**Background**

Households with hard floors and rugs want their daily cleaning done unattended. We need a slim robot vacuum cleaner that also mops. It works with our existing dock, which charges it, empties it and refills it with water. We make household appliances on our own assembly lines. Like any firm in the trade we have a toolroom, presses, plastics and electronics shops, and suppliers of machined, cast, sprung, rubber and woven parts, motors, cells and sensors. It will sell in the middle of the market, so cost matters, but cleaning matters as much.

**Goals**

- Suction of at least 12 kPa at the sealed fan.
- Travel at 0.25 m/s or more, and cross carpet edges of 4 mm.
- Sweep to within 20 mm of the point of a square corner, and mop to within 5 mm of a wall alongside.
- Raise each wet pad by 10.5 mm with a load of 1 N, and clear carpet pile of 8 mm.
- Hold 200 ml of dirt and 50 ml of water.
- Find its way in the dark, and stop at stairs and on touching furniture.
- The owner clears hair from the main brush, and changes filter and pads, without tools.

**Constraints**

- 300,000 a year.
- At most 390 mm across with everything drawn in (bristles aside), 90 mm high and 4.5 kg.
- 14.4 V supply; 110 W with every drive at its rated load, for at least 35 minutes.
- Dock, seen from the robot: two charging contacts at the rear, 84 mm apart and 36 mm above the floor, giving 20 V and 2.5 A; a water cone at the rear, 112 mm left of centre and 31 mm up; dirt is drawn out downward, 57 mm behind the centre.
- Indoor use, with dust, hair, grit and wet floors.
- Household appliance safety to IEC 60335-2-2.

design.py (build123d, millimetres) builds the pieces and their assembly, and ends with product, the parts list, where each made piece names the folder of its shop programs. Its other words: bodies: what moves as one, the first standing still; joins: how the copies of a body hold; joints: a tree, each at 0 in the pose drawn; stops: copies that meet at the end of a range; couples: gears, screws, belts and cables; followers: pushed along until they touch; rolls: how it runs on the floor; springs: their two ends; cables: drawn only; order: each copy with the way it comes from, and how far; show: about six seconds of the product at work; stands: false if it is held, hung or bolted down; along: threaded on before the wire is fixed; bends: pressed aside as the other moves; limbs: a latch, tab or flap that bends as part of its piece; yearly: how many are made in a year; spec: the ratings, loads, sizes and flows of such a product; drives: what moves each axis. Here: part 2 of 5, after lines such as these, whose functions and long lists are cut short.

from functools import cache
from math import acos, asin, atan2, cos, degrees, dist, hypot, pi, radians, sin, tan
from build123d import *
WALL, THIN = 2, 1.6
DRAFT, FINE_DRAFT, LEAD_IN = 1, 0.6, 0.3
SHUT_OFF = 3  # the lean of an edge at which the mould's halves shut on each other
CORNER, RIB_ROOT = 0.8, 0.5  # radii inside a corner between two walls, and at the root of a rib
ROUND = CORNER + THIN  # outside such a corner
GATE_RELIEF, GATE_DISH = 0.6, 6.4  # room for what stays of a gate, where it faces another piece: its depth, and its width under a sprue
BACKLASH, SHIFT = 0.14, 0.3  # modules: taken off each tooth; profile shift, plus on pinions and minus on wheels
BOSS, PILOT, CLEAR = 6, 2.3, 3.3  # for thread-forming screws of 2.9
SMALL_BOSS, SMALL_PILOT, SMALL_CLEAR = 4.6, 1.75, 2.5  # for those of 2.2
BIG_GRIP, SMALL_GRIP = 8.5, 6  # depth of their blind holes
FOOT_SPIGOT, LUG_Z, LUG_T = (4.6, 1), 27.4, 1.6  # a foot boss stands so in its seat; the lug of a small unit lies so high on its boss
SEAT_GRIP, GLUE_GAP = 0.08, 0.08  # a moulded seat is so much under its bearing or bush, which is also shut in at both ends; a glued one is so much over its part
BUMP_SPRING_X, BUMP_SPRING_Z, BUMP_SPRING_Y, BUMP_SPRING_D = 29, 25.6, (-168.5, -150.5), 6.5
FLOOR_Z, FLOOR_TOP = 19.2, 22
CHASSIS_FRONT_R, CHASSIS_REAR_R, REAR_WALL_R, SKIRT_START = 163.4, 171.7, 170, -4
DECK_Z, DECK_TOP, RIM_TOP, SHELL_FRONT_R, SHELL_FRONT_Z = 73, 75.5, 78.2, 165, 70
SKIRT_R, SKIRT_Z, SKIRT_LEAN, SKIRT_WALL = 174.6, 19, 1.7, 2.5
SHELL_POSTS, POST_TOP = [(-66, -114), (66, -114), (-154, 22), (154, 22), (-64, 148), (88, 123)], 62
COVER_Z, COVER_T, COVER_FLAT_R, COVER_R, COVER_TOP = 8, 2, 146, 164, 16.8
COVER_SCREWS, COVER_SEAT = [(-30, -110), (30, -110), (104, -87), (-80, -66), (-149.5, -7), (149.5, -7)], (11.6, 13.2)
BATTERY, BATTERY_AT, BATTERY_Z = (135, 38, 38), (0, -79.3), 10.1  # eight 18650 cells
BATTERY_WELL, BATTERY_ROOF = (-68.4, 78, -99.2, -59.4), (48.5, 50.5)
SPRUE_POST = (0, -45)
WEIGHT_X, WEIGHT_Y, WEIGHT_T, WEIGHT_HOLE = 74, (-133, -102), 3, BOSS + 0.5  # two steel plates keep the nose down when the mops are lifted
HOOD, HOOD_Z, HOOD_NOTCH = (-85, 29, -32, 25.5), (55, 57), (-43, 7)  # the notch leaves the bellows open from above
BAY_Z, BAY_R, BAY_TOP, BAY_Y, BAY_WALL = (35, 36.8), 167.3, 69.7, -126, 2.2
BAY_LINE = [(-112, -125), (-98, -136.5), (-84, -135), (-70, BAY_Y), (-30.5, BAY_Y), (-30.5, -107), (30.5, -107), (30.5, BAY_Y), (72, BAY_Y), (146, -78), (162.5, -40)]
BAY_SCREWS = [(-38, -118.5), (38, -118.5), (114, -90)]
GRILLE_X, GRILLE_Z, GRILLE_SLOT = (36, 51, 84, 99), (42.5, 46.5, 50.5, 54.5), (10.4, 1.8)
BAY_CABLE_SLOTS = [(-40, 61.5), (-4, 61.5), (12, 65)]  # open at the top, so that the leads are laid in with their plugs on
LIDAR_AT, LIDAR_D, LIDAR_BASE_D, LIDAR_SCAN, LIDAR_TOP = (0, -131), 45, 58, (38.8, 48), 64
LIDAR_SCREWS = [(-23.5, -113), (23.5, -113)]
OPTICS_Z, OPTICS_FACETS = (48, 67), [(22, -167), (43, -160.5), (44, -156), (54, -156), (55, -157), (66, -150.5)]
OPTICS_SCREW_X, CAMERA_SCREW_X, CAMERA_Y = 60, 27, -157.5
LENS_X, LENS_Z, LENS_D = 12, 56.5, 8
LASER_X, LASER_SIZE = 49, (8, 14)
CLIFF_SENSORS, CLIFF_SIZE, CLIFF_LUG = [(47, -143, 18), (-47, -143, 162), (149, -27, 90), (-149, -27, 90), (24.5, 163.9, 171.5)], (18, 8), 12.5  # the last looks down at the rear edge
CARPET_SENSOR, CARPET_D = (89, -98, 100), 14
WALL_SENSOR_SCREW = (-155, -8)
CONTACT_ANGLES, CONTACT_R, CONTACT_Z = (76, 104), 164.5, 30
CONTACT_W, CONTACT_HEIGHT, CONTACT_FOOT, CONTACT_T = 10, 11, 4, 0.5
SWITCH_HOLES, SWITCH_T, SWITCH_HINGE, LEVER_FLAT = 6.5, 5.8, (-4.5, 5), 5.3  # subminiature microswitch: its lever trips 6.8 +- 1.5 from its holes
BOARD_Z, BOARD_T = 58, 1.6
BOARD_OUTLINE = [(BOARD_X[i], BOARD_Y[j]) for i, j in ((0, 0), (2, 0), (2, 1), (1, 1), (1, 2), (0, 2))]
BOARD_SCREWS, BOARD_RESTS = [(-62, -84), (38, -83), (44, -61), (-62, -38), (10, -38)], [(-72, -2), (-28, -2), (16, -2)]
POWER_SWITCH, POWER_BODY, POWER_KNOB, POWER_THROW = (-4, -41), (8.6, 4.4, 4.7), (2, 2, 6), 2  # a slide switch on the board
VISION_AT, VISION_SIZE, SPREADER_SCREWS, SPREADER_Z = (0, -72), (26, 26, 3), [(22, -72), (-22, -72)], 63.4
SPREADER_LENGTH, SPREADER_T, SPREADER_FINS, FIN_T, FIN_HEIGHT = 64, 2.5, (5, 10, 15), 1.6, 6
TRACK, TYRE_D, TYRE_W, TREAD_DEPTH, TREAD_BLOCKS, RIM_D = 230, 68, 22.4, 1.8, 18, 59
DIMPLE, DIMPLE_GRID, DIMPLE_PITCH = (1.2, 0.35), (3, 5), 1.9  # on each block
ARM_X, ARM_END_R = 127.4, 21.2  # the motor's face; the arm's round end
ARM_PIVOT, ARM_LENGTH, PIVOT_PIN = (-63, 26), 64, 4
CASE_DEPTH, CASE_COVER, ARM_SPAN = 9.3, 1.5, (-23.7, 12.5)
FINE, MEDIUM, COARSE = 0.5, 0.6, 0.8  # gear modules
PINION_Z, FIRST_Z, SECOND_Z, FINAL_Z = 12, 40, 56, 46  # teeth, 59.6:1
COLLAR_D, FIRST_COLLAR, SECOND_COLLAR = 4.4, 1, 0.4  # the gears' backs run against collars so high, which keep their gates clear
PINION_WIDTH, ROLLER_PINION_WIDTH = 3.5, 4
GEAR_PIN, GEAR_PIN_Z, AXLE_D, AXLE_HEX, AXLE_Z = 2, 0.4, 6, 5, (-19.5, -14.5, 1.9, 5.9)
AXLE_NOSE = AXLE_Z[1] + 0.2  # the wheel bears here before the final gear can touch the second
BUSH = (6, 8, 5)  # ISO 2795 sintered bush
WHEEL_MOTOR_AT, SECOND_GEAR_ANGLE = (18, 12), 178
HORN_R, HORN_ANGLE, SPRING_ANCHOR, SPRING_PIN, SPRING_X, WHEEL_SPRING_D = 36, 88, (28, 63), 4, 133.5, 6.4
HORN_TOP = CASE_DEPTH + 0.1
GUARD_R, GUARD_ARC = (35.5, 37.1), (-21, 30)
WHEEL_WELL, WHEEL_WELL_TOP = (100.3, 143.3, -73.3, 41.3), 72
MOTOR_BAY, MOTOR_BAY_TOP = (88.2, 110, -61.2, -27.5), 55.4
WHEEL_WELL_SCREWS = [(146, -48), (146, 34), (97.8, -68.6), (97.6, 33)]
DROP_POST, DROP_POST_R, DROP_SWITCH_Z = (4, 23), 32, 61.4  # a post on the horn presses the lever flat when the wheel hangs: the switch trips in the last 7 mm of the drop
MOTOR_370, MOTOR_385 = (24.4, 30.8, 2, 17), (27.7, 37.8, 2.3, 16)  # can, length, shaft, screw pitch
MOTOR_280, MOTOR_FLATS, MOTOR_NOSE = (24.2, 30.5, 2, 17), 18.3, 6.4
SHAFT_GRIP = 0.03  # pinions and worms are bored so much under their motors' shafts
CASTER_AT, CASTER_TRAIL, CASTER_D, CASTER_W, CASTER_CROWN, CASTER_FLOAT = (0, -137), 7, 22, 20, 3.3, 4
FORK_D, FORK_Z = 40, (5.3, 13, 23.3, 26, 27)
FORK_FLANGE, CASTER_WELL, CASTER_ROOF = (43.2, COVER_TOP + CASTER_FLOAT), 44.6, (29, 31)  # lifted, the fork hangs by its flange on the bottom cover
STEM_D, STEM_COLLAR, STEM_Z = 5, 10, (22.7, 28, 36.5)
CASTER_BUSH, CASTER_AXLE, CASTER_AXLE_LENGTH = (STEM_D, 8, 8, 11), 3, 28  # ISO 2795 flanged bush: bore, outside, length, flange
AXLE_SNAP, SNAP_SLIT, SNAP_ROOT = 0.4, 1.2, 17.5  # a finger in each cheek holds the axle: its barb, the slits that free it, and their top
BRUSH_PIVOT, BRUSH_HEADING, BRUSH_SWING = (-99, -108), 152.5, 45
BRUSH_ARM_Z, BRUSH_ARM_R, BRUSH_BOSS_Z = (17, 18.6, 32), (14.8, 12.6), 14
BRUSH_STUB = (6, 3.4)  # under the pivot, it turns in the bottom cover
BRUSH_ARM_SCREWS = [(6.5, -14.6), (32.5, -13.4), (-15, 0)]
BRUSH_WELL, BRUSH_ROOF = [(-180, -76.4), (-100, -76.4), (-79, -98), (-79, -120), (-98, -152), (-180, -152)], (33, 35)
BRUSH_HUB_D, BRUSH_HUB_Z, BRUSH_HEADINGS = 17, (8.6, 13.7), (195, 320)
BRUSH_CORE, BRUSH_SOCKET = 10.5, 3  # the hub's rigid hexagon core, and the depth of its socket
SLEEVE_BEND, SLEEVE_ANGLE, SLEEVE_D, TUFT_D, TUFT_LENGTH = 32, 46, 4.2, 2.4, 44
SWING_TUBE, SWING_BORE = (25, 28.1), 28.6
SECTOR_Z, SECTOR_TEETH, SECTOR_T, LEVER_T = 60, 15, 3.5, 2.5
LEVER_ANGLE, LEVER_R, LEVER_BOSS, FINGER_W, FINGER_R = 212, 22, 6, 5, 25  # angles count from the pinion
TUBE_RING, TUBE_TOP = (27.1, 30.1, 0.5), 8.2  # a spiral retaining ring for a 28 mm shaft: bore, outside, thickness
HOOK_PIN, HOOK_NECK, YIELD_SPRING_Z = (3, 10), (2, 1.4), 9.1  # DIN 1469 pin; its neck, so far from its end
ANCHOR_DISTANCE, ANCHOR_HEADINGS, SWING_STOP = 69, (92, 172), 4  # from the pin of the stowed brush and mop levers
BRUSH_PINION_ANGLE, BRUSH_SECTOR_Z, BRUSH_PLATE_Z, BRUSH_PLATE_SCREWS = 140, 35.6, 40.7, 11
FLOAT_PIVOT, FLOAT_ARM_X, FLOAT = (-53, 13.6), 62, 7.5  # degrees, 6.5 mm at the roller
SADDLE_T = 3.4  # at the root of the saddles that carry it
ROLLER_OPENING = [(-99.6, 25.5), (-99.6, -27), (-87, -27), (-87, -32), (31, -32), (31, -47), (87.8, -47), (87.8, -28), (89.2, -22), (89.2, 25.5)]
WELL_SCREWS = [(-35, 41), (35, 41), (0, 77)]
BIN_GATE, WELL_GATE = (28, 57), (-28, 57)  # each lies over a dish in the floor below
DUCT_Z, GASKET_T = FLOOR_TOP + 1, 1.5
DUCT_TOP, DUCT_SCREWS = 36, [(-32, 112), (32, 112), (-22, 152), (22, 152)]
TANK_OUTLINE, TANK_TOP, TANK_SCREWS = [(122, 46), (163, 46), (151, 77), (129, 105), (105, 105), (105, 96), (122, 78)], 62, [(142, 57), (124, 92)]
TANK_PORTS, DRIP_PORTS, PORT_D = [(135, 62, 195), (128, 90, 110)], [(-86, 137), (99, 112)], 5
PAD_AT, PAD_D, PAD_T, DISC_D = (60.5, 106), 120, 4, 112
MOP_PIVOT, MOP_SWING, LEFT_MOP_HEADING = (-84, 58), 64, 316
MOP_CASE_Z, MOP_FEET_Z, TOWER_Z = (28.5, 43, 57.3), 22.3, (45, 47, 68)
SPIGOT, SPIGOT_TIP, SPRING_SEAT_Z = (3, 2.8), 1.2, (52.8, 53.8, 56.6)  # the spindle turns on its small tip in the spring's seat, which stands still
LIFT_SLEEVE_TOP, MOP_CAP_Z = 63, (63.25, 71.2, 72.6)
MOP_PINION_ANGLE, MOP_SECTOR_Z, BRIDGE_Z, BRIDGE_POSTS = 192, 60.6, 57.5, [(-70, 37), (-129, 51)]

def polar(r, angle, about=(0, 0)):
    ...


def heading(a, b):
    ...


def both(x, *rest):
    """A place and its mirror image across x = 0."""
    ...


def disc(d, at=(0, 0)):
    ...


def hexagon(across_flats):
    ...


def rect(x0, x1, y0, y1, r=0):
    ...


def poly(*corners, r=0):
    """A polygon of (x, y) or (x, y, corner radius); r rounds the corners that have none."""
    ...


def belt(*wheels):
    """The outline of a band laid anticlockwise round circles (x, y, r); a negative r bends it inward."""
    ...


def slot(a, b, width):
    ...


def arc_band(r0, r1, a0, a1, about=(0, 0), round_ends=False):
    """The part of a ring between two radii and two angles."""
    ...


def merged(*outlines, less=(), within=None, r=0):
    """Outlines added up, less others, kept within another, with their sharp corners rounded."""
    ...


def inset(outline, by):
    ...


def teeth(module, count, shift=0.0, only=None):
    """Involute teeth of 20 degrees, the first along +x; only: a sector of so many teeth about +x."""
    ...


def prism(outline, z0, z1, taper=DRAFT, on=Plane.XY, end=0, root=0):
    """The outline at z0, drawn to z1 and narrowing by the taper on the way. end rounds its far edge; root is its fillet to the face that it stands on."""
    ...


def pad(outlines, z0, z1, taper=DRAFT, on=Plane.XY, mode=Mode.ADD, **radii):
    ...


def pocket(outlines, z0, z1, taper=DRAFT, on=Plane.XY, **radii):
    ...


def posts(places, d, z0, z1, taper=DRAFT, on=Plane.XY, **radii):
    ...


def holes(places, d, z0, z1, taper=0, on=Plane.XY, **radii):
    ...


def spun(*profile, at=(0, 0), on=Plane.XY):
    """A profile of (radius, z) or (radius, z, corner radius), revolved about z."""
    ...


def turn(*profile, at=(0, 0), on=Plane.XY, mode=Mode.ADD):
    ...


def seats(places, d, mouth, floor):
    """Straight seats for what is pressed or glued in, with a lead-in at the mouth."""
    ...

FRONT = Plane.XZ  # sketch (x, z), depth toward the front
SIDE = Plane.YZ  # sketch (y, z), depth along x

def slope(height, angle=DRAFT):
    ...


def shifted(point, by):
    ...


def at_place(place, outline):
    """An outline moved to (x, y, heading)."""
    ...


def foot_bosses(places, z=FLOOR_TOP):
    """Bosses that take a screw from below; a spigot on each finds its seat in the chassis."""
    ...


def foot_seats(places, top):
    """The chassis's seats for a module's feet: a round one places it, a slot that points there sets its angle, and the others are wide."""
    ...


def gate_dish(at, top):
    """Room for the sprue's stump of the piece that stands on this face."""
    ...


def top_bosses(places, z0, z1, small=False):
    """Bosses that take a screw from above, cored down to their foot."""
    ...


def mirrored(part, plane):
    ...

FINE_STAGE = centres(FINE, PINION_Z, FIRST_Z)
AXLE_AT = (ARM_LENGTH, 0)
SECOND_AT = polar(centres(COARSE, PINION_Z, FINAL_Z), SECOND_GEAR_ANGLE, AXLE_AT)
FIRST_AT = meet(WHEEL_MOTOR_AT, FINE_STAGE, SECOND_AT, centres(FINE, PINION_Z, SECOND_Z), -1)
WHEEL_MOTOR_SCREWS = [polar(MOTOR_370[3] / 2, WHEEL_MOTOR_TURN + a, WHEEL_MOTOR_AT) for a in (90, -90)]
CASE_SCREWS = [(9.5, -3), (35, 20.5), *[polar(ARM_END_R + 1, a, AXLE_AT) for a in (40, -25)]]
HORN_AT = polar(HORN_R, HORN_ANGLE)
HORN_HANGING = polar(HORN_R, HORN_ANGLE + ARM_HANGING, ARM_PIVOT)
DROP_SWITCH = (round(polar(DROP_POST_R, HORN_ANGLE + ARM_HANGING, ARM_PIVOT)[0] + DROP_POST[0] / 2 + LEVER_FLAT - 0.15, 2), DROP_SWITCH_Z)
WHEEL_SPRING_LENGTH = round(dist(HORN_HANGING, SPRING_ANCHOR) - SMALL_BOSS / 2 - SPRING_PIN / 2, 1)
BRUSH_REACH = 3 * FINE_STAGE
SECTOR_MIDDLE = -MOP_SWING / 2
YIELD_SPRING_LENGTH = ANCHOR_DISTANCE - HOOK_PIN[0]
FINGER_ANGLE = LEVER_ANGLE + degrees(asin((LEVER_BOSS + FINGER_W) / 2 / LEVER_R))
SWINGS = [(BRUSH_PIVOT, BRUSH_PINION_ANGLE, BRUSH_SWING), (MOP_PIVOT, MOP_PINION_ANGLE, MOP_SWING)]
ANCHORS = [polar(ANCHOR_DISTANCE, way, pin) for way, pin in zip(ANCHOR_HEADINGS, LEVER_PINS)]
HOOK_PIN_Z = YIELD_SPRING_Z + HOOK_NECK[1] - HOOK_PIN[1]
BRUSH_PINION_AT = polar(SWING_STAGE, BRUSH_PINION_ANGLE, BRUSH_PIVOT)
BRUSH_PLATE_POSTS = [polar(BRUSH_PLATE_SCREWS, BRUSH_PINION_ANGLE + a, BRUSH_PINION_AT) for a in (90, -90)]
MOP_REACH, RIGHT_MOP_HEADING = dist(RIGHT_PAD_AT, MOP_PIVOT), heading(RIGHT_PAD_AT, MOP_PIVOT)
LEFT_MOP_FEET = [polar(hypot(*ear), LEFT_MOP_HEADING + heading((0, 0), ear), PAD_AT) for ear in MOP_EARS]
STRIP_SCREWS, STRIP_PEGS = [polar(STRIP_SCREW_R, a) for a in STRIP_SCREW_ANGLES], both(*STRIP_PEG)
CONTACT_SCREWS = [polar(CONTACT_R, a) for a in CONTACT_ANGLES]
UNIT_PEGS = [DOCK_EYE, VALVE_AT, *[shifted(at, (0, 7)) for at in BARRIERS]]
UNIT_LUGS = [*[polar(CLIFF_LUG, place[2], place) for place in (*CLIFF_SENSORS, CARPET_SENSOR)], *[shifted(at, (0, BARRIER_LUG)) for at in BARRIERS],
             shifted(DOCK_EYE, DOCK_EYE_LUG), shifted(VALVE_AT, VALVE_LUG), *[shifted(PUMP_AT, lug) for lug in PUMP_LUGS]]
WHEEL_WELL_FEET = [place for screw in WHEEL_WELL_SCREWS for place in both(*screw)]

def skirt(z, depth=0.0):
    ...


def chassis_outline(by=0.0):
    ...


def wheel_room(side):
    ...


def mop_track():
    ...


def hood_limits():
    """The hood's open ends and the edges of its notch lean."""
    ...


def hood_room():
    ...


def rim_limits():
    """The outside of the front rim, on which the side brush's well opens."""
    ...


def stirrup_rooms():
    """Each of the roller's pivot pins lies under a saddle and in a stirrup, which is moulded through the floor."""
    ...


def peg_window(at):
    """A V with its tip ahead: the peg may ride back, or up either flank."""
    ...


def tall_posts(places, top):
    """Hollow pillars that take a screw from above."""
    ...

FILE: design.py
def make_chassis():
    battery, brush_well = rect(*BATTERY_WELL, 2), poly(*BRUSH_WELL, r=8)
    spring_y, float_y = BUMP_SPRING_Y[1], FLOAT_PIVOT[0]
    with BuildPart() as part:
        pad(chassis_outline(), FLOOR_Z, FLOOR_TOP, 0)
        # rim walls, with gaps for springs, vanes and the rear fittings
        add([prism(arc_band(CHASSIS_FRONT_R - 2.6, CHASSIS_FRONT_R + 1, *arc), FLOOR_TOP, BAY_Z[0], FINE_DRAFT, root=CORNER) & rim_limits() for arc in ((177, 208), (235, 241), (250.5, 257), (283, 289.5), (299, 363))])
        rear = prism(disc(2 * CHASSIS_REAR_R), FLOOR_TOP, SHELL_FRONT_Z, FINE_DRAFT)
        add([prism(arc_band(CHASSIS_REAR_R - 2.3, CHASSIS_REAR_R + 1, *arc), FLOOR_TOP, FLOOR_TOP + 4, root=RIB_ROOT) & rear for arc in ((13, 77.5), (94, 110))])
        pad([arc_band(REAR_WALL_R - 2.8, REAR_WALL_R + 0.4, *arc) for arc in ((0, 13.5), (109, 133), (146, 180))], FLOOR_TOP, SHELL_FRONT_Z, FINE_DRAFT, root=CORNER)
        # wells for the battery, the caster and the side brush
        pad(inset(battery, -WALL), FLOOR_TOP, BATTERY_ROOF[1], FINE_DRAFT, end=CORNER + WALL, root=CORNER)
        pad(inset(battery, -WALL), FLOOR_Z, BATTERY_Z + 0.3, FINE_DRAFT, root=CORNER)
        posts([CASTER_AT], CASTER_WELL + 2 * WALL, FLOOR_TOP, CASTER_ROOF[1], end=CORNER + WALL, root=CORNER)
        posts([CASTER_AT], CASTER_BUSH[1] + 4.4, CASTER_ROOF[1], BAY_Z[0] - 0.2, root=CORNER)
        add(prism(inset(brush_well, -1.8), FLOOR_TOP, BRUSH_ROOF[1], FINE_DRAFT, root=CORNER) & rim_limits())
        posts([BRUSH_PIVOT], SWING_BORE + 4, BRUSH_ROOF[1], BRUSH_SECTOR_Z - 0.1)
        pad([inset(stop, -slope(BRUSH_SECTOR_Z - FLOOR_TOP, FINE_DRAFT)) for stop in swing_stops(*SWINGS[0])], FLOOR_TOP, BRUSH_SECTOR_Z + SECTOR_T - 0.3, FINE_DRAFT)
        pocket(inset(battery, -0.15), BATTERY_Z, BATTERY_ROOF[0], FINE_DRAFT, end=CORNER)
        holes([CASTER_AT], CASTER_WELL, FLOOR_Z, CASTER_ROOF[0], DRAFT, end=CORNER)
        seats([CASTER_AT], CASTER_BUSH[1] - SEAT_GRIP, CASTER_ROOF[0], BAY_Z[0])
        pocket(brush_well, FLOOR_Z, BRUSH_ROOF[0], FINE_DRAFT, end=CORNER)
        posts([BRUSH_PIVOT], SWING_BORE + 4, BRUSH_ROOF[0], BRUSH_ARM_Z[2] + 0.2)
        seats([BRUSH_PIVOT], SWING_BORE - 0.1, BRUSH_ARM_Z[2] + 0.1, BRUSH_SECTOR_Z)
        holes([BRUSH_PINION_AT], 4, *BRUSH_ROOF)
        # the hood over the roller, with rests for the board
        x0, x1, y0, y1 = HOOD
        add((prism(rect(x0 - 4, x1 + 4, y0 - 2.4, y1 + 2), FLOOR_TOP, HOOD_Z[1], FINE_DRAFT, end=CORNER + WALL, root=CORNER) - hood_room()) & hood_limits())
        posts(BOARD_RESTS, 3, HOOD_Z[1], BOARD_Z)
        pad([rect(x - 4.3, x + 4.3, y + 0.5, y0 - 0.8) for x, y in BOARD_SCREWS[3:]], FLOOR_TOP, HOOD_Z[1], FINE_DRAFT)  # webs between posts and walls
        pad(at_place((*SHELL_POSTS[4], heading((0, 0), SHELL_POSTS[4])), rect(1, 7.6, -4.9, 4.9)), FLOOR_TOP, POST_TOP, FINE_DRAFT)
        pad([rect(BATTERY[0] / 2 + 0.3, BATTERY_WELL[1] + 0.5, y - 0.9, y + 0.9) for y in (BATTERY_AT[1] - 12, BATTERY_AT[1] + 12)], BATTERY_ROOF[0], BATTERY_Z + 8, FINE_DRAFT)
        # stiffening ribs, the exhaust baffle and the bumper springs' pockets
        ribs = [((-40, -57.5), (-40, -34)), ((-10, -57.5), (-10, -34)), ((10, -57.5), (10, -34)),
                *[((x, -101), (x / 2.4, -115.6)) for x in (-24, 24)], ((80, -80), (138, -83)), ((-158, 60), (-136, 44)), ((-76, 146), (-42, 126))]
        pad([slot(a, b, 1.4) for a, b in ribs], FLOOR_TOP, FLOOR_TOP + 6, FINE_DRAFT, root=RIB_ROOT)
        pad(poly((35, 138.5), (72, 136.5, 40), (103, 132), (103.3, 134.3), (72.2, 138.8, 42), (35, 140.8)), FLOOR_TOP, 68, FINE_DRAFT, root=CORNER)
        pad([merged(rect(x - 5.2, x + 5.2, spring_y - 4, spring_y + 1.8), less=[rect(x - 3.6, x + 3.6, spring_y - 8, spring_y)]) for x, _ in both(BUMP_SPRING_X, 0)], FLOOR_TOP, FLOOR_TOP + 8, FINE_DRAFT)
        # posts and bosses above the floor
        posts(SHELL_POSTS, 10.6, FLOOR_TOP, POST_TOP, FINE_DRAFT, root=CORNER)
        holes(SHELL_POSTS, 7.2, FLOOR_Z, POST_TOP - WALL, FINE_DRAFT)
        holes(SHELL_POSTS, CLEAR, POST_TOP - WALL, POST_TOP)
        tall_posts(BRIDGE_POSTS, BRIDGE_Z)
        tall_posts(BOARD_SCREWS[3:], BOARD_Z)
        top_bosses(BOARD_SCREWS[:3], BATTERY_ROOF[1] - 0.9, BOARD_Z)
        top_bosses(SPREADER_SCREWS, BATTERY_ROOF[1], SPREADER_Z)
        top_bosses([*BAY_SCREWS, WALL_SENSOR_SCREW], FLOOR_TOP, BAY_Z[0])
        top_bosses(BRUSH_PLATE_POSTS, BRUSH_ROOF[1], BRUSH_PLATE_Z, small=True)
        top_bosses(CONTACT_SCREWS, FLOOR_TOP, CONTACT_Z, small=True)
        top_bosses(UNIT_LUGS, FLOOR_TOP, LUG_Z, small=True)
        pad([at_place((*at, a), rect(-CONTACT_FOOT - 1.7, -CONTACT_FOOT - 0.05, -CONTACT_W / 2, CONTACT_W / 2)) for at, a in zip(CONTACT_SCREWS, CONTACT_ANGLES)], FLOOR_TOP, CONTACT_Z + 1, FINE_DRAFT)  # they keep the contacts square
        posts([MOP_PIVOT, polar(MOP_REACH, LEFT_MOP_HEADING, PAD_AT)], 3.9, FLOOR_TOP, MOP_CASE_Z[0] - 1.5, FINE_DRAFT)  # the right mop turns on its post, and the left is located by it
        posts(LEFT_MOP_FEET, SMALL_BOSS, FLOOR_TOP, MOP_FEET_Z)
        turn((11.5, FLOOR_TOP), (13, FLOOR_TOP), (12.95, FLOOR_TOP + 3.5), (11.55, FLOOR_TOP + 3.5), at=PAD_AT)  # this ring centres the left mop's case
        posts([MOP_PIVOT], 9, FLOOR_TOP, MOP_FEET_Z - 0.05)
        posts(DUCT_SCREWS, GASKET_HOLE - 0.2, FLOOR_TOP, DUCT_Z)  # they set the gasket's squeeze
        for at, z, way in zip(ANCHORS, (BRUSH_SECTOR_Z, MOP_SECTOR_Z), (ANCHOR_HEADINGS[0] + 180, heading((0, 0), ANCHORS[1]))):  # the posts of the swings' springs, each with a web
            top = z + SECTOR_T + LEVER_T
            posts([at], HOOK_PIN[0] + 4.6, FLOOR_TOP, top, FINE_DRAFT)
            pad(at_place((*at, way), rect(2, 8.6, -1.3, 1.3)), FLOOR_TOP, top - 1, FINE_DRAFT)
            seats([at], HOOK_PIN[0] - SEAT_GRIP, top, z + HOOK_PIN_Z)
            holes([at], 4, FLOOR_Z, z - 2, FINE_DRAFT)
        pin_stops = [place for x in (WHEEL_WELL[0] - 2.4, WHEEL_WELL[1] + 2.4) for place in both(x, ARM_PIVOT[0] - 0.3)]  # they shut the wheel arms' pins in
        pad([rect(x - 1, x + 1, y - 1.6, y + 1.6) for x, y in pin_stops], FLOOR_TOP, ARM_PIVOT[1] + 1.5)
        # bosses and saddles below it
        posts(COVER_SCREWS, BOSS + 0.3, FLOOR_Z, COVER_SEAT[1], FINE_DRAFT)
        posts(COVER_SCREWS, BOSS, FLOOR_TOP, FLOOR_TOP + 1.2)
        holes(COVER_SCREWS, PILOT, COVER_SEAT[1], COVER_SEAT[1] + BIG_GRIP, FINE_DRAFT)
        posts(WELL_SCREWS, SMALL_BOSS + 0.3, FLOOR_Z, FLOOR_TOP - 8.4)
        holes(WELL_SCREWS, SMALL_PILOT, FLOOR_TOP, FLOOR_TOP - 7, FINE_DRAFT)
        posts([SPRUE_POST], 9, FLOOR_Z, COVER_Z + COVER_T)
        holes([SPRUE_POST], 5, FLOOR_TOP, COVER_Z + COVER_T + 2.4, DRAFT)
        saddles = [x + dx for x, _ in both(FLOAT_ARM_X, 0) for dx in (-4, 4)]
        pad([rect(x - SADDLE_T / 2, x + SADDLE_T / 2, float_y - 5.2, float_y + 4.5) for x in saddles], FLOOR_Z, FLOAT_PIVOT[1] - 3.3, SHUT_OFF)
        pocket([rect(x - 3, x + 3, float_y - 1.65, float_y + 1.65) for x, _ in both(FLOAT_ARM_X - 4, 0)], FLOAT_PIVOT[1] - 4, FLOAT_PIVOT[1] + 1.55, FINE_DRAFT)
        add(stirrup_rooms(), mode=Mode.SUBTRACT)
        # openings and screw holes
        pocket([wheel_room(1), wheel_room(-1), poly(*ROLLER_OPENING, r=1.5), mop_track(), disc(15, PAD_AT), emptying_port(), disc(CARPET_D + 0.4, CARPET_SENSOR[:2]),
                *[at_place(place, rect(-CLIFF_SIZE[0] / 2 - 0.2, CLIFF_SIZE[0] / 2 + 0.2, -CLIFF_SIZE[1] / 2 - 0.2, CLIFF_SIZE[1] / 2 + 0.2, 1)) for place in CLIFF_SENSORS],
                *[peg_window(at) for at in STRIP_PEGS]], FLOOR_Z, FLOOR_TOP, 0)
        holes(DRIP_PORTS, PORT_D, FLOOR_Z, FLOOR_TOP)
        gate_dish(WELL_GATE, FLOOR_TOP)
        for feet in (WHEEL_WELL_FEET[::2], WHEEL_WELL_FEET[1::2], TANK_SCREWS):
            foot_seats(feet, FLOOR_TOP)
        foot_seats(DUCT_SCREWS, DUCT_Z)
        holes([*LEFT_MOP_FEET, *UNIT_PEGS], SMALL_CLEAR, FLOOR_Z, MOP_FEET_Z)
        pocket(rect(68.6, 76.8, -90, -68.8, 1), BATTERY_ROOF[0], BATTERY_ROOF[1], 0)  # for the battery's lead
    return part.part


def weight_corners():
    """(x, y, corner radius) of a counterweight, with a bay for the caster."""
    (front, rear), bay = WEIGHT_Y, CASTER_WELL / 2 + 1.2
    half = [(WEIGHT_X, rear, 3), (WEIGHT_X, front + 6, 3), (WEIGHT_X - 6, front, 3), (bay + 1, front, 2), (bay - 7, CASTER_AT[1] + bay, 14)]
    return [*half[::-1], *[(-x, y, r) for x, y, r in half]]


def make_counterweight():
    with BuildPart() as part:
        pad(poly(*weight_corners()), 0, WEIGHT_T, 0)
        holes(COVER_SCREWS[:2], WEIGHT_HOLE, 0, WEIGHT_T)
    return part.part


# ---------------------------------------------------------------- lidar bay and optics
def bay_openings():
    width, height = GRILLE_SLOT
    faces = [slot((x - (width - height) / 2, z), (x + (width - height) / 2, z), height) for x in GRILLE_X for z in GRILLE_Z]
    faces += [disc(SMALL_CLEAR, at) for at in both(OPTICS_SCREW_X, sum(OPTICS_Z) / 2)] + [slot(at, (at[0], BAY_TOP + 2), 5) for at in BAY_CABLE_SLOTS]
    back = lambda x: BAY_Y + BAY_WALL if 30 < abs(x) < 72 else BAY_LINE[5][1] + BAY_WALL if abs(x) < 30 else -96
    return [prism(face, 140, -back(face.center().X), 0, FRONT) for face in faces]


def make_lidar_bay():
    room = poly(*[(*p, 2.5) for p in BAY_LINE], (200, -20), (200, -200), (-160, -200), (-160, -100))
    behind, rim = inset(room, -BAY_WALL), disc(2 * BAY_R)
    with BuildPart() as part:
        pad(merged(merged(behind, within=rim), *[slot(at, shifted(at, (0, -9)), 7.5) for at in BAY_SCREWS]), *BAY_Z, 0)
        add(prism(behind, BAY_Z[1], BAY_TOP, FINE_DRAFT) - prism(inset(room, -slope(BAY_TOP - BAY_Z[1], FINE_DRAFT)), BAY_TOP, BAY_Z[1], FINE_DRAFT, end=CORNER) & prism(merged(rim, within=rect(BAY_LINE[0][0] + 1, 200, -200, 0)), BAY_Z[1], BAY_TOP, FINE_DRAFT))
        add(bay_openings(), mode=Mode.SUBTRACT)
        holes(BAY_SCREWS, CLEAR, *BAY_Z)
        holes(LIDAR_SCREWS, SMALL_CLEAR, *BAY_Z)
        holes([CASTER_AT], 9, *BAY_Z)
    return part.part


def optics_shell(depth=0.0):
    """The sensor housing's outside, or a face so far under it."""
    x, (low, high) = OPTICS_FACETS[-1][0], OPTICS_Z
    plan = poly(*OPTICS_FACETS, (x + 4, -148), (x + 4, -110), (-x - 4, -110), (-x - 4, -148), *[(-u, v) for u, v in OPTICS_FACETS[::-1]])
    return prism(rect(-x - 0.3 + depth, x + 0.3 - depth, low - 0.3 + depth, high + 0.3 - depth, 2.2 - depth), -BAY_Y - depth, 170, FINE_DRAFT, FRONT) & prism(inset(plan, depth) if depth else plan, 40, 80, 0)


def lidar_room():
    return belt((*LIDAR_AT, LIDAR_D / 2 + 0.6), (0, LIDAR_AT[1] + 30, LIDAR_D / 2 + 0.6 + slope(30, SHUT_OFF)))


def make_sensor_housing():
    middle, face = sum(OPTICS_Z) / 2, -OPTICS_FACETS[0][1]
    with BuildPart() as part:
        add(optics_shell())
        add(optics_shell(THIN), mode=Mode.SUBTRACT)
        fillet([edge for edge in part.edges(Select.LAST) if edge.bounding_box().size.Z < 1 and abs(edge.center().X) < OPTICS_FACETS[1][0] - 5 and edge.center().Y < CAMERA_Y], CORNER)
        add([prism(disc(4.7, at), face, -BAY_Y, FINE_DRAFT, FRONT) & optics_shell(THIN / 2) for at in both(OPTICS_SCREW_X, middle)])
        add([prism(disc(SMALL_BOSS, at), face, -CAMERA_Y, FINE_DRAFT, FRONT) & optics_shell(THIN / 2) for at in both(CAMERA_SCREW_X, LENS_Z)])
        holes(both(OPTICS_SCREW_X, middle), SMALL_PILOT, -BAY_Y, -BAY_Y + SMALL_GRIP, FINE_DRAFT, FRONT)
        holes(both(CAMERA_SCREW_X, LENS_Z), SMALL_PILOT, -CAMERA_Y, -CAMERA_Y + SMALL_GRIP, FINE_DRAFT, FRONT)
        pocket(lidar_room(), 40, 80, 0)
        pocket(rect(-21, 21, OPTICS_Z[0] + 1.2, OPTICS_Z[1] - 1.2, 1), face, face - 0.4, 0, FRONT)
        holes([(x, LENS_Z) for x in (-LENS_X, 0, LENS_X)], LENS_D + 0.2, face, face - THIN, 0, FRONT)
        pocket([rect(x - LASER_SIZE[0] / 2, x + LASER_SIZE[0] / 2, z - LASER_SIZE[1] / 2, z + LASER_SIZE[1] / 2) for x, z in both(LASER_X, middle)], 157, 154, 0, FRONT)
    return part.part


def contact_reach():
    return round(skirt(CONTACT_Z + CONTACT_HEIGHT, SKIRT_WALL) - 0.3 - CONTACT_R, 1)


def make_charging_contact():
    t, reach = CONTACT_T, contact_reach()
    with BuildPart() as part:
        pad(poly((-CONTACT_FOOT, 0), (reach, 0, 2 * t), (reach, CONTACT_HEIGHT), (reach - t, CONTACT_HEIGHT), (reach - t, t, t), (-CONTACT_FOOT, t)), -CONTACT_W / 2, CONTACT_W / 2, 0, FRONT)
        holes([(0, 0)], SMALL_CLEAR, 0, t)
    return part.part


def make_main_board():
    with BuildPart() as part:
        pad(poly(*BOARD_OUTLINE, r=2), 0, BOARD_T, 0)
        holes(BOARD_SCREWS, 3.2, 0, BOARD_T)
        holes(SPREADER_SCREWS, 7, 0, BOARD_T)
        holes([shifted(POWER_SWITCH, at) for at in both(4.1, 0)], 1.5, 0, BOARD_T)  # for the slide switch's tabs
    return part.part


def spreader_section():
    """Corners of the extruded profile, about the middle of its base."""
    half, top = SPREADER_FINS[-1] + FIN_T / 2, SPREADER_T + FIN_HEIGHT
    fins = [y * side for side, way in ((1, -1), (-1, 1)) for y in SPREADER_FINS[::way]]
    comb = [(y + edge * FIN_T / 2, z) for y in fins for edge, z in ((1, SPREADER_T), (1, top), (-1, top), (-1, SPREADER_T))]
    return [(-half, 0), (half, 0), *comb[1:-1]]


def make_heat_spreader():
    with BuildPart() as part:
        pad(poly(*spreader_section()), -SPREADER_LENGTH / 2, SPREADER_LENGTH / 2, 0, SIDE)
        holes(both(SPREADER_SCREWS[0][0], 0), CLEAR, 0, SPREADER_T)
    return part.part


# ---------------------------------------------------------------- gears, all of them
# The brass ones are pressed on with the shaft's tail, which stands 1 mm out of the motor, on an anvil: no force passes through its bearings.
def make_motor_pinion():
    with BuildPart() as part:
        pad(teeth(FINE, PINION_Z, SHIFT), 0, PINION_WIDTH, 0)
        holes([(0, 0)], MOTOR_370[2] - SHAFT_GRIP, 0, PINION_WIDTH)
    return part.part


def make_first_gear():
    with BuildPart() as part:
        pad(teeth(FINE, FIRST_Z, -SHIFT), FIRST_COLLAR, 3.7, 0)
        pad(teeth(FINE, PINION_Z, SHIFT), 3.7, 7.2, 0)
        holes([(0, 0)], GEAR_PIN + 0.15, FIRST_COLLAR, 7.2)
    return part.part


def make_second_gear():
    with BuildPart() as part:
        pad(teeth(COARSE, PINION_Z, SHIFT), 0, 4.4, 0)
        pad(teeth(FINE, SECOND_Z, -SHIFT), 4.4, 6.9, 0)
        holes([(0, 0)], GEAR_PIN + 0.15, 0, 6.9)
    return part.part


def make_final_gear():
    width = AXLE_Z[3] - AXLE_Z[2]
    with BuildPart() as part:
        pad(teeth(COARSE, FINAL_Z, -SHIFT), 0, width, 0)
        for z, way in ((0, 1), (width, -1)):
            turn((5.5, z), (14.8, z), (14.5, z + way), (5.8, z + way), mode=Mode.SUBTRACT)
        pocket(hexagon(AXLE_HEX - 0.04), 0, width, 0)
    return part.part


# ---------------------------------------------------------------- drive wheels
def arm_outline():
    return belt((0, 0, 7.5), (*AXLE_AT, ARM_END_R), (*WHEEL_MOTOR_AT, 13.3))

def arm_with_ears():
    return merged(arm_outline(), *[disc(SMALL_BOSS + 0.6, at) for at in CASE_SCREWS[2:]], r=1)


@cache
def make_left_gear_case():
    bore, seat, length = BUSH
    nose = AXLE_NOSE
    with BuildPart() as part:
        pad(arm_with_ears(), 0, CASE_DEPTH, FINE_DRAFT)
        pad(belt((0, 0, 7), (*HORN_AT, 4)), 0, 2.6, 0)  # the spring's horn
        posts([polar(DROP_POST_R, HORN_ANGLE)], DROP_POST[0] + 0.1, 0, -DROP_POST[1], FINE_DRAFT)  # works the drop switch
        pocket(inset(arm_outline(), 1.6), CASE_DEPTH, THIN, FINE_DRAFT, end=CORNER)
        # the guard behind the tyre
        pad(arc_band(ARM_END_R - 1, GUARD_R[1], *GUARD_ARC, AXLE_AT), 0, THIN, 0)
        pad(arc_band(GUARD_R[0] - 0.3, GUARD_R[1], *GUARD_ARC, AXLE_AT), 0, ARM_SPAN[0] - 0.3, FINE_DRAFT)
        # bosses, bearing seats and pin holes
        posts(CASE_SCREWS, SMALL_BOSS + 0.2, THIN, CASE_DEPTH, FINE_DRAFT)
        posts([HORN_AT], SMALL_BOSS + 0.1, 2.6, HORN_TOP, FINE_DRAFT)
        posts([(0, 0)], 8.4, THIN, CASE_DEPTH, FINE_DRAFT, root=CORNER)
        posts([(0, 0)], 8.6, 0, ARM_SPAN[0], FINE_DRAFT, root=CORNER)
        posts([AXLE_AT], seat + 4.2, 0, nose, FINE_DRAFT, root=CORNER)
        posts([FIRST_AT], COLLAR_D, THIN, THIN + FIRST_COLLAR)
        holes(CASE_SCREWS, SMALL_PILOT, CASE_DEPTH, THIN, FINE_DRAFT)
        holes([HORN_AT], SMALL_PILOT, HORN_TOP, THIN, FINE_DRAFT)
        holes([(0, 0)], PIVOT_PIN + 0.85, CASE_DEPTH, ARM_SPAN[0], FINE_DRAFT)
        seats([AXLE_AT], seat - SEAT_GRIP, THIN, THIN - length)
        seats([AXLE_AT], seat - SEAT_GRIP, nose, nose + length)
        holes([AXLE_AT], bore + 0.9, THIN - length, nose + length, FINE_DRAFT)
        holes([FIRST_AT, SECOND_AT], GEAR_PIN - 0.02, THIN + FIRST_COLLAR, GEAR_PIN_Z)
        holes([FIRST_AT, SECOND_AT], GEAR_PIN - 0.8, 0, GEAR_PIN_Z)
        holes([WHEEL_MOTOR_AT], MOTOR_NOSE + 0.1, 0, THIN)
        holes(WHEEL_MOTOR_SCREWS, 2.8, 0, THIN)
    return part.part


def make_right_gear_case():
    return mirrored(make_left_gear_case(), Plane.XY)


@cache
def make_left_gear_cover():
    top = CASE_DEPTH + CASE_COVER
    with BuildPart() as part:
        pad(arm_with_ears(), CASE_DEPTH, top, FINE_DRAFT)
        posts([(0, 0)], 8, top, ARM_SPAN[1])
        holes([(0, 0)], PIVOT_PIN + 0.2, CASE_DEPTH, ARM_SPAN[1], FINE_DRAFT)
        posts([FIRST_AT, SECOND_AT], 4.6, top, top + 1.1)
        posts([SECOND_AT], COLLAR_D, CASE_DEPTH, CASE_DEPTH - SECOND_COLLAR)
        holes([FIRST_AT, SECOND_AT], GEAR_PIN + 0.05, CASE_DEPTH - SECOND_COLLAR, GEAR_PIN_Z + 10.1)
        holes(CASE_SCREWS, SMALL_CLEAR, CASE_DEPTH, top)
    return part.part


def make_right_gear_cover():
    return mirrored(make_left_gear_cover(), Plane.XY)


def wheel_housing_holes():
    """(outline, from x, to x) of the holes across the wheel housing."""
    x0, x1 = WHEEL_WELL[:2]
    switch = [disc(SMALL_CLEAR, shifted(DROP_SWITCH, (0, dz))) for dz in (-SWITCH_HOLES / 2, SWITCH_HOLES / 2)]
    return [(disc(PIVOT_PIN - 0.04, ARM_PIVOT), x1 + 1, x1 - 5), (disc(SPRING_PIN - 0.04, SPRING_ANCHOR), x1 + 1, ARM_X - 1),
            (disc(PIVOT_PIN - 0.04, ARM_PIVOT), MOTOR_BAY[0], x0 + 5), *[(face, x0 - 1, x0 + 5) for face in (*switch, disc(7, shifted(DROP_SWITCH, (8, 3))))]]  # the last lets the switch's plug through


@cache
def make_left_wheel_housing():
    well, bay, roof = rect(*WHEEL_WELL, 5), rect(*MOTOR_BAY, 4), WHEEL_WELL_TOP - 1.7
    y = ARM_PIVOT[0]
    with BuildPart() as part:
        pad(well, FLOOR_TOP, WHEEL_WELL_TOP, FINE_DRAFT, end=ROUND)
        pad(bay, FLOOR_TOP, MOTOR_BAY_TOP, FINE_DRAFT, end=ROUND)
        fillet(part.edges(Select.NEW).filter_by(lambda edge: edge.center().Z > FLOOR_TOP + 1), CORNER)
        foot_bosses(WHEEL_WELL_SCREWS)
        pocket(inset(well, 1.8), FLOOR_TOP, roof, FINE_DRAFT, end=CORNER)
        pocket(inset(bay, 1.8), FLOOR_TOP, MOTOR_BAY_TOP - 1.7, FINE_DRAFT, end=CORNER)
        # thrust ribs at the pivot; the rib that stops the horn and the arm, and carries the spring's pin
        inner, outer = ARM_X + ARM_SPAN[0] - 0.2, ARM_X + ARM_SPAN[1] + 0.2
        add([prism(face, roof, FLOOR_TOP, FINE_DRAFT) & prism(inset(well, 0.9), FLOOR_TOP, roof, FINE_DRAFT)
             for face in (rect(99, inner + 0.45, y - 5, y + 3.4), rect(outer - 0.45, 145, y - 5, y + 4.5))])
        pad(rect(ARM_X + 0.1, ARM_X + 2.3, HORN_HANGING[0] + 3.9, 8), roof, TYRE_D / 2 + ARM_END_R, FINE_DRAFT)
        pad(rect(ARM_X + 0.1, ARM_X + 2.3, 7, SPRING_ANCHOR[0] + 6), roof, SPRING_ANCHOR[1] - 4.2, FINE_DRAFT)
        fillet(part.edges().filter_by(Axis.Y).sort_by_distance((ARM_X, 0, roof))[0], CORNER)
        pocket(rect(SPRING_X - 4, SPRING_X + 4.5, -58, 34, 3), roof, WHEEL_WELL_TOP, 0)  # the spring is hooked through here
        pocket(rect(91.3, 97, -47.5, -30.5, 1.5), MOTOR_BAY_TOP - 1.7, MOTOR_BAY_TOP, 0)  # the motor's plug passes here
        for face, x0, x1 in wheel_housing_holes():
            pocket(face, x0, x1, 0, SIDE)
    return part.part


def make_right_wheel_housing():
    return mirrored(make_left_wheel_housing(), Plane.YZ)


def wheel_rim():
    return prism(disc(RIM_D), -TYRE_W / 2, TYRE_W / 2, FINE_DRAFT)


def make_wheel():
    face, middle = -TYRE_W / 2, TRACK / 2 - ARM_X
    seat, collar = AXLE_Z[0] - middle, AXLE_Z[1] - middle
    with BuildPart() as part:
        add(wheel_rim())
        holes([(0, 0)], RIM_D - 4.6, -face, face + 2.2, FINE_DRAFT, end=1.1)
        # hub, ribs and the hair labyrinth
        pad([at_place((0, 0, a), rect(7, RIM_D / 2 - 1.2, -0.6, 0.6)) for a in range(0, 360, 60)], face + 2.2, -2, FINE_DRAFT, root=RIB_ROOT)
        posts([(0, 0)], 16.4, face + 2.2, 3, FINE_DRAFT, root=CORNER)
        holes([(0, 0)], 13.2, 3, collar, FINE_DRAFT)
        turn((4.4, collar), (6.2, collar), (6.1, face + 2.2, 0.7), (4.5, face + 2.2, 0.7), mode=Mode.SUBTRACT)
        pocket(hexagon(AXLE_HEX + 0.15), collar, seat, FINE_DRAFT)
        holes([(0, 0)], 6.4, face, seat - 1.4, DRAFT)
        holes([(0, 0)], CLEAR, seat - 1.4, seat)
    return part.part


def make_tyre():
    r, step, (d, depth), (around, across) = TYRE_D / 2, 360 / TREAD_BLOCKS, DIMPLE, DIMPLE_GRID
    block = [(r - TREAD_DEPTH, -0.36), (r, -0.3), (r, 0.3), (r - TREAD_DEPTH, 0.36)]
    dimple = spun((0, -depth), (d / 2, 0), (d / 2, 0.3), (0, 0.3), on=SIDE.offset(r * cos(radians(0.3 * step))))
    with BuildPart() as part:
        for way, phase in ((1, 0), (-1, 0.5)):  # two staggered rows of dimpled blocks
            pad(poly(*[polar(radius, (k + phase + share) * step) for k in range(TREAD_BLOCKS) for radius, share in block]), 0, way * TYRE_W / 2, 0)
        turn((0, -TYRE_W / 2), (r - 0.05, -TYRE_W / 2, 1.2), (r + 0.05, 0), (r - 0.05, TYRE_W / 2, 1.2), (0, TYRE_W / 2), mode=Mode.INTERSECT)
        grid = [Pos(0, (i - (around - 1) / 2) * DIMPLE_PITCH, (j - (across - 1) / 2) * DIMPLE_PITCH) for i in range(around) for j in range(across)]
        add([Rot(0, 0, (k + phase) * step) * Pos(0, 0, way * (TYRE_W / 4 - 0.4)) * place * dimple for way, phase in ((1, 0), (-1, 0.5)) for k in range(TREAD_BLOCKS) for place in grid], mode=Mode.SUBTRACT)
        add(wheel_rim(), mode=Mode.SUBTRACT)
    return part.part


AXLE_FIT, AXLE_TAP = AXLE_D - 0.05, (3, 6.5, 9)  # M3, thread and drill depth


def make_axle():
    (z0, z1, z2, z3), (_, thread, depth) = AXLE_Z, AXLE_TAP
    with BuildPart() as part:
        pad(hexagon(AXLE_HEX), z0, z3, 0)
        posts([(0, 0)], AXLE_FIT, z1, z2, 0)
        for end, way in ((z0, 1), (z3, -1)):  # one screw holds the wheel, and one the gear
            turn(*[(r, end + way * z) for r, z in ((0, 0), (1.5, 0), (1.5, thread), (1.25, thread), (1.25, depth - 0.75), (0, depth))], mode=Mode.SUBTRACT)
    return part.part


def coil(outer, wire, length):
    with BuildPart() as part:
        turn((outer / 2 - wire, 0), (outer / 2, 0), (outer / 2, length), (outer / 2 - wire, length))
    return part.part


WHEEL_WIRE, BUMP_WIRE, YIELD_WIRE, MOP_WIRE, YIELD_SPRING_D, MOP_SPRING_D = 0.7, 0.5, 0.6, 0.6, 5.6, 7


def make_wheel_spring():
    return coil(WHEEL_SPRING_D, WHEEL_WIRE, WHEEL_SPRING_LENGTH)


def make_bumper_spring():
    return coil(BUMP_SPRING_D, BUMP_WIRE, BUMP_SPRING_Y[1] - BUMP_SPRING_Y[0])


def make_yield_spring():
    return coil(YIELD_SPRING_D, YIELD_WIRE, YIELD_SPRING_LENGTH)


def make_mop_spring():
    return coil(MOP_SPRING_D, MOP_WIRE, MOP_CAP_Z[1] - SPRING_SEAT_Z[1])


# ---------------------------------------------------------------- caster
def caster_axle_hole():
    """The axle snaps in from below, past a barb in front of it, so that the roller can be pulled out to clear hair."""
    y, z, r, low = CASTER_TRAIL, CASTER_D / 2, CASTER_AXLE / 2 - 0.02, FORK_Z[0] - 1
    barb, mouth = y - r + AXLE_SNAP, r + 0.4
    return merged(disc(2 * r, (y, z)), poly((barb, z), (barb, z - 1.4), (y - mouth, low), (y + mouth, low), (y + r, z)))


def caster_snap_slits(side):
    """In one cheek: the front half of the axle's hole, and the two slits between which the finger springs."""
    face, low = CASTER_TRAIL - CASTER_AXLE / 2 + 0.02, FORK_Z[0] - 1
    behind, ahead = [rect(y, y + SNAP_SLIT, z, SNAP_ROOT, 0.5) for y, z in ((face, CASTER_D / 2 - 0.5), (face - THIN - SNAP_SLIT, low - 1))]
    slits = merged(caster_axle_hole(), behind, within=rect(0, CASTER_TRAIL, low, SNAP_ROOT + 1)), ahead
    return [prism(slit, side * CASTER_W / 2, side * 25, -FINE_DRAFT, SIDE) for slit in slits]


def caster_axle_bed():
    """The rear half of the axle's hole is rigid, for the knocks of sills, and blind, so that the axle can't walk out sideways."""
    end = CASTER_AXLE_LENGTH / 2 + 0.4
    return prism(caster_axle_hole(), -end, end, 0, SIDE) & prism(rect(-end, end, CASTER_TRAIL - 1, 30), FORK_Z[0], FORK_Z[3])


def caster_cheek_rooms():
    gap = CASTER_W / 2 + 0.8
    return [prism(merged(disc(FORK_D - 4.2), within=rect(side * (gap + WALL), side * 30, -30, 30), r=1), FORK_Z[3], FORK_Z[0] + 2.2, 3) for side in (1, -1)]


def make_caster_fork():
    foot, waist, roof, top, boss = FORK_Z
    r, gap, (flange, ledge) = FORK_D / 2, CASTER_W / 2 + 0.8, FORK_FLANGE
    with BuildPart() as part:
        turn((0, foot), (r - 1.9, foot, 1.5), (r, waist), (r + 0.15, ledge), (flange / 2 - 0.1, ledge), (flange / 2, top), (0, top))
        pocket(rect(-gap, gap, -30, 30), foot, roof)
        add(caster_cheek_rooms(), mode=Mode.SUBTRACT)
        posts([(0, 0)], STEM_COLLAR + 0.5, top, boss)
        posts([(0, 0)], STEM_D + 4, roof, STEM_Z[0] - 0.2)
        seats([(0, 0)], STEM_D - 0.1, boss, STEM_Z[0] - 0.2)
        add([*caster_snap_slits(1), *caster_snap_slits(-1), caster_axle_bed()], mode=Mode.SUBTRACT)
    return part.part


def make_caster_roller():
    half, r = CASTER_W / 2, CASTER_D / 2
    with BuildPart() as part:
        with BuildSketch(Plane.XZ):
            with BuildLine():
                ThreePointArc((r - CASTER_CROWN, -half), (r, 0), (r - CASTER_CROWN, half))
                Polyline((r - CASTER_CROWN, half), (0, half), (0, -half), (r - CASTER_CROWN, -half))
            make_face()
        revolve(axis=Axis.Z)
        for way in (1, -1):  # cored from both ends
            turn((3.3, way * half), (6.2, way * half), (6, way), (3.5, way), mode=Mode.SUBTRACT)
            holes([(0, 0)], CASTER_AXLE + 0.4, way * half, 0, FINE_DRAFT)
    return part.part


def stem_profile():
    (tip, collar, top), r = STEM_Z, STEM_D / 2 - 0.02
    return [(0, tip), (r - 0.3, tip), (r, tip + 0.5), (r, FORK_Z[4]), (STEM_COLLAR / 2, FORK_Z[4]), (STEM_COLLAR / 2, collar), (r, collar), (r, top - 0.5), (r - 0.3, top), (0, top)]


def make_caster_stem():
    with BuildPart() as part:
        turn(*stem_profile())
    return part.part


# ---------------------------------------------------------------- side brush and the two swing drives
def swing_stops(pivot, angle, swing):
    """The post that the stowed lever meets, which is also the home that the encoder counts from, and the one that the sector's finger meets."""
    home = angle + LEVER_ANGLE - 2 * degrees(asin((LEVER_BOSS + SWING_STOP) / 4 / LEVER_R))
    way = angle + FINGER_ANGLE + swing
    out = polar((FINGER_W + SWING_STOP) / 2, way + 65, polar(FINGER_R, way, pivot))
    return [disc(SWING_STOP, polar(LEVER_R, home, pivot)), slot(out, polar(5, way + 80, out), SWING_STOP)]


def ring_groove(at, sector_z):
    """The room that a retaining ring takes, out to a diameter of 32."""
    low = sector_z + SECTOR_T + LEVER_T + 0.2
    return spun((TUBE_RING[0] / 2, low), (16, low), (16, low + TUBE_RING[2] + 0.1), (TUBE_RING[0] / 2, low + TUBE_RING[2] + 0.1), at=at)


def swing_tube(at, root, sector_z, key_angle):
    """The hollow pivot that carries the sector and the lever, with a notch for the lever's key and a groove for the ring above it."""
    top = sector_z + TUBE_TOP
    posts([at], SWING_TUBE[1] + 2 * slope(top - root, FINE_DRAFT) - 0.1, root, top, FINE_DRAFT, root=LEAD_IN)
    holes([at], SWING_TUBE[0], top, root, FINE_DRAFT, end=CORNER)
    pocket(at_place((*at, key_angle), rect(11, 16, -1.6, 1.6)), top, sector_z + SECTOR_T + 0.1, FINE_DRAFT)
    add(ring_groove(at, sector_z), mode=Mode.SUBTRACT)


def brush_outline():
    return belt((0, 0, BRUSH_ARM_R[0]), (BRUSH_REACH, 0, BRUSH_ARM_R[1]))


def brush_ears():
    return [disc(SMALL_BOSS + 0.4, at) for at in BRUSH_ARM_SCREWS]


BRUSH_PINS = [(FINE_STAGE, 0), (2 * FINE_STAGE, 0)]
BRUSH_GEAR_TOPS, BRUSH_PIN_Z = (30.2, 27.1, 23), (19, 17)


def make_brush_arm():
    _, rim, top = BRUSH_ARM_Z
    roof, nose = top - THIN, (BRUSH_REACH, 0)
    with BuildPart() as part:
        pad(brush_outline(), rim, top - 2.2)
        pad(inset(brush_outline(), slope(top - 2.2 - rim)), top - 2.2, top, 40)
        posts([(0, 0)], SWING_TUBE[1] + 0.9, top - 2.3, top)
        pad(brush_ears(), rim, rim + 7.4)
        pocket(inset(brush_outline(), 1.5), rim, roof - 1.3)
        pocket(inset(brush_outline(), 1.5 + slope(roof - 1.3 - rim)), roof - 1.3, roof, 40)
        # screw bosses, pin seats and the motor's holes
        add([prism(disc(SMALL_BOSS + 0.1, at), roof + 0.2, rim, FINE_DRAFT) & prism(inset(brush_outline(), 0.9), rim, roof + 0.2) for at in BRUSH_ARM_SCREWS])
        for at, gear in zip(BRUSH_PINS, BRUSH_GEAR_TOPS):
            posts([at], COLLAR_D, roof, gear - FIRST_COLLAR + 0.2, FINE_DRAFT)
        posts([nose], 7.4, roof, BRUSH_GEAR_TOPS[1] + 0.3, 0, root=CORNER)
        holes(BRUSH_ARM_SCREWS, SMALL_PILOT, rim, rim + SMALL_GRIP, FINE_DRAFT)
        holes(BRUSH_PINS, GEAR_PIN + 0.15, BRUSH_GEAR_TOPS[1] - FIRST_COLLAR, top - 0.9, FINE_DRAFT)
        holes([nose], 4.2, BRUSH_GEAR_TOPS[1] + 0.3, roof)
        holes([nose], 2.4, roof, roof + GATE_RELIEF, 15)  # over the gate of the brush's gear
        swing_tube((0, 0), top, BRUSH_SECTOR_Z, BRUSH_PINION_ANGLE - BRUSH_HEADING)
        holes([(0, 0)], MOTOR_NOSE + 0.1, roof, top)
        holes([(0, y) for y in (-MOTOR_370[3] / 2, MOTOR_370[3] / 2)], 2.8, roof, top)
    return part.part


def make_brush_arm_floor():
    foot, rim, _ = BRUSH_ARM_Z
    nose, seat_top = (BRUSH_REACH, 0), BRUSH_BOSS_Z + 0.6 + BUSH[2]
    with BuildPart() as part:
        pad(merged(brush_outline(), *brush_ears()), rim, foot, 0)
        posts([nose], 18.6, foot, BRUSH_BOSS_Z, 12)
        posts([(0, 0)], BRUSH_STUB[0], foot, foot - BRUSH_STUB[1], FINE_DRAFT)
        # bush seat and pin seats
        turn((5.5, rim), (7.7, rim), (7.2, BRUSH_BOSS_Z + 1.5), (5.6, BRUSH_BOSS_Z + 1.5), at=nose, mode=Mode.SUBTRACT)
        posts([nose], 11, rim, seat_top)
        posts(BRUSH_PINS[:1], 4.4, rim, BRUSH_GEAR_TOPS[0] - 7.4, FINE_DRAFT)
        posts(BRUSH_PINS[1:], 4.4, rim, BRUSH_GEAR_TOPS[1] - 7.3, FINE_DRAFT)
        holes([nose], BUSH[1] - SEAT_GRIP, BRUSH_BOSS_Z + 3.8, BRUSH_BOSS_Z + 1)
        holes([nose], BUSH[1] + 0.16, seat_top, BRUSH_BOSS_Z + 3.8, 2)
        holes([nose], BUSH[0] + 0.7, BRUSH_BOSS_Z + 1, BRUSH_BOSS_Z)
        posts(BRUSH_PINS[1:], 4.4, foot, foot - 1)
        for at, z in zip(BRUSH_PINS, BRUSH_PIN_Z):
            holes([at], GEAR_PIN - 0.02, z, rim + 5)
        holes(BRUSH_ARM_SCREWS, SMALL_CLEAR, foot, rim)
    return part.part


def make_brush_buffer():
    rim = BRUSH_ARM_Z[1]
    with BuildPart() as part:
        pad(merged(inset(brush_outline(), -1.2), within=rect(BRUSH_REACH - 6.5, 60, 1, 20)), rim, rim + 6.5)
        pocket(brush_outline(), rim, rim + 7)
    return part.part


BRUSH_HEX_Z = BRUSH_HUB_Z[1] - BRUSH_SOCKET


def make_brush_gear():
    top = BRUSH_GEAR_TOPS[2]
    with BuildPart() as part:
        pad(teeth(FINE, FIRST_Z, -SHIFT), top - 2.7, top, 0)
        posts([(0, 0)], 4.1, top, BRUSH_ARM_Z[2] - THIN - 0.15, FINE_DRAFT)
        posts([(0, 0)], BUSH[0] - 0.05, top - 2.7, BRUSH_BOSS_Z - 0.2, FINE_DRAFT)
        pad(hexagon(AXLE_HEX), BRUSH_BOSS_Z - 0.2, BRUSH_HEX_Z, 0)
        holes([(0, 0)], SMALL_PILOT, BRUSH_HEX_Z, top - 1.4, FINE_DRAFT)
    return part.part


SLEEVE_ROOT = (4, sum(BRUSH_HUB_Z) / 2)
SLEEVE_CENTRE = (SLEEVE_ROOT[0], SLEEVE_ROOT[1] - SLEEVE_BEND)
SLEEVE_END = polar(SLEEVE_BEND, 90 - SLEEVE_ANGLE, SLEEVE_CENTRE)
TUFT_PLACES = [Rot(0, 0, a) * Pos(SLEEVE_END[0], 0, SLEEVE_END[1]) * Rot(0, 90 + SLEEVE_ANGLE, 0) for a in BRUSH_HEADINGS]


def make_side_brush():
    low, high = BRUSH_HUB_Z
    with BuildPart() as sleeve:
        with BuildSketch(Plane.YZ.offset(SLEEVE_ROOT[0])):
            with Locations((0, SLEEVE_ROOT[1])):
                Circle(SLEEVE_D / 2)
        revolve(axis=Axis((SLEEVE_CENTRE[0], 0, SLEEVE_CENTRE[1]), (0, 1, 0)), revolution_arc=SLEEVE_ANGLE)
    with BuildPart() as part:
        turn((0, low), (BRUSH_HUB_D / 2 - 0.6, low, 2), (BRUSH_HUB_D / 2, high), (0, high))
        add([Rot(0, 0, a) * sleeve.part for a in BRUSH_HEADINGS])
        add([place * prism(disc(TUFT_D), -4, 1, 0) for place in TUFT_PLACES], mode=Mode.SUBTRACT)
        add(brush_core_blank(), mode=Mode.SUBTRACT)
    return part.part


def brush_core_blank():
    return prism(hexagon(BRUSH_CORE), *BRUSH_HUB_Z[::-1], FINE_DRAFT)


def make_brush_core():
    low, high = BRUSH_HUB_Z
    with BuildPart() as part:
        add(brush_core_blank())
        pocket(at_place((0, 0, BRUSH_HEADING), hexagon(AXLE_HEX + 0.1)), high, BRUSH_HEX_Z, 0)
        holes([(0, 0)], 5, low, BRUSH_HEX_Z - 1.2)
        holes([(0, 0)], SMALL_CLEAR, low, high)
    return part.part


def make_swing_sector():
    """Its finger only hauls the lever in. A spring draws the arm out after it, so an obstacle can push the arm all the way back."""
    with BuildPart() as part:
        pad(at_place((0, 0, SECTOR_MIDDLE), teeth(COARSE, SECTOR_Z, -SHIFT, only=SECTOR_TEETH)), 0, SECTOR_T, 0)
        pad(merged(disc(34), slot(polar(15, FINGER_ANGLE), polar(FINGER_R, FINGER_ANGLE), FINGER_W), r=1), 0, SECTOR_T, 0)
        holes([(0, 0)], SWING_BORE, 0, SECTOR_T)
    return part.part


def make_swing_lever():
    low, pin = SECTOR_T + 0.1, polar(LEVER_R, LEVER_ANGLE)
    with BuildPart() as part:
        pad(merged(disc(34), slot(polar(14, LEVER_ANGLE), pin, LEVER_BOSS + 1), r=2), low, low + LEVER_T, 0)
        pocket(merged(disc(SWING_TUBE[1] + 0.3), less=[rect(12.6, 16, -1.5, 1.5)]), low, low + LEVER_T, 0)
        posts([pin], LEVER_BOSS, low, 0.1, FINE_DRAFT)
        seats([pin], HOOK_PIN[0] - SEAT_GRIP, low + LEVER_T, 0.1)
    return part.part


def n20_shaft():
    return merged(disc(3), within=rect(-2, 1, -2, 2))  # 3 mm D-shaft of an N20 gearmotor


def make_swing_pinion():
    with BuildPart() as part:
        pad(teeth(COARSE, PINION_Z, SHIFT), 0, 4, 0)
        pocket(inset(n20_shaft(), 0.04), 0, 4, 0)
    return part.part
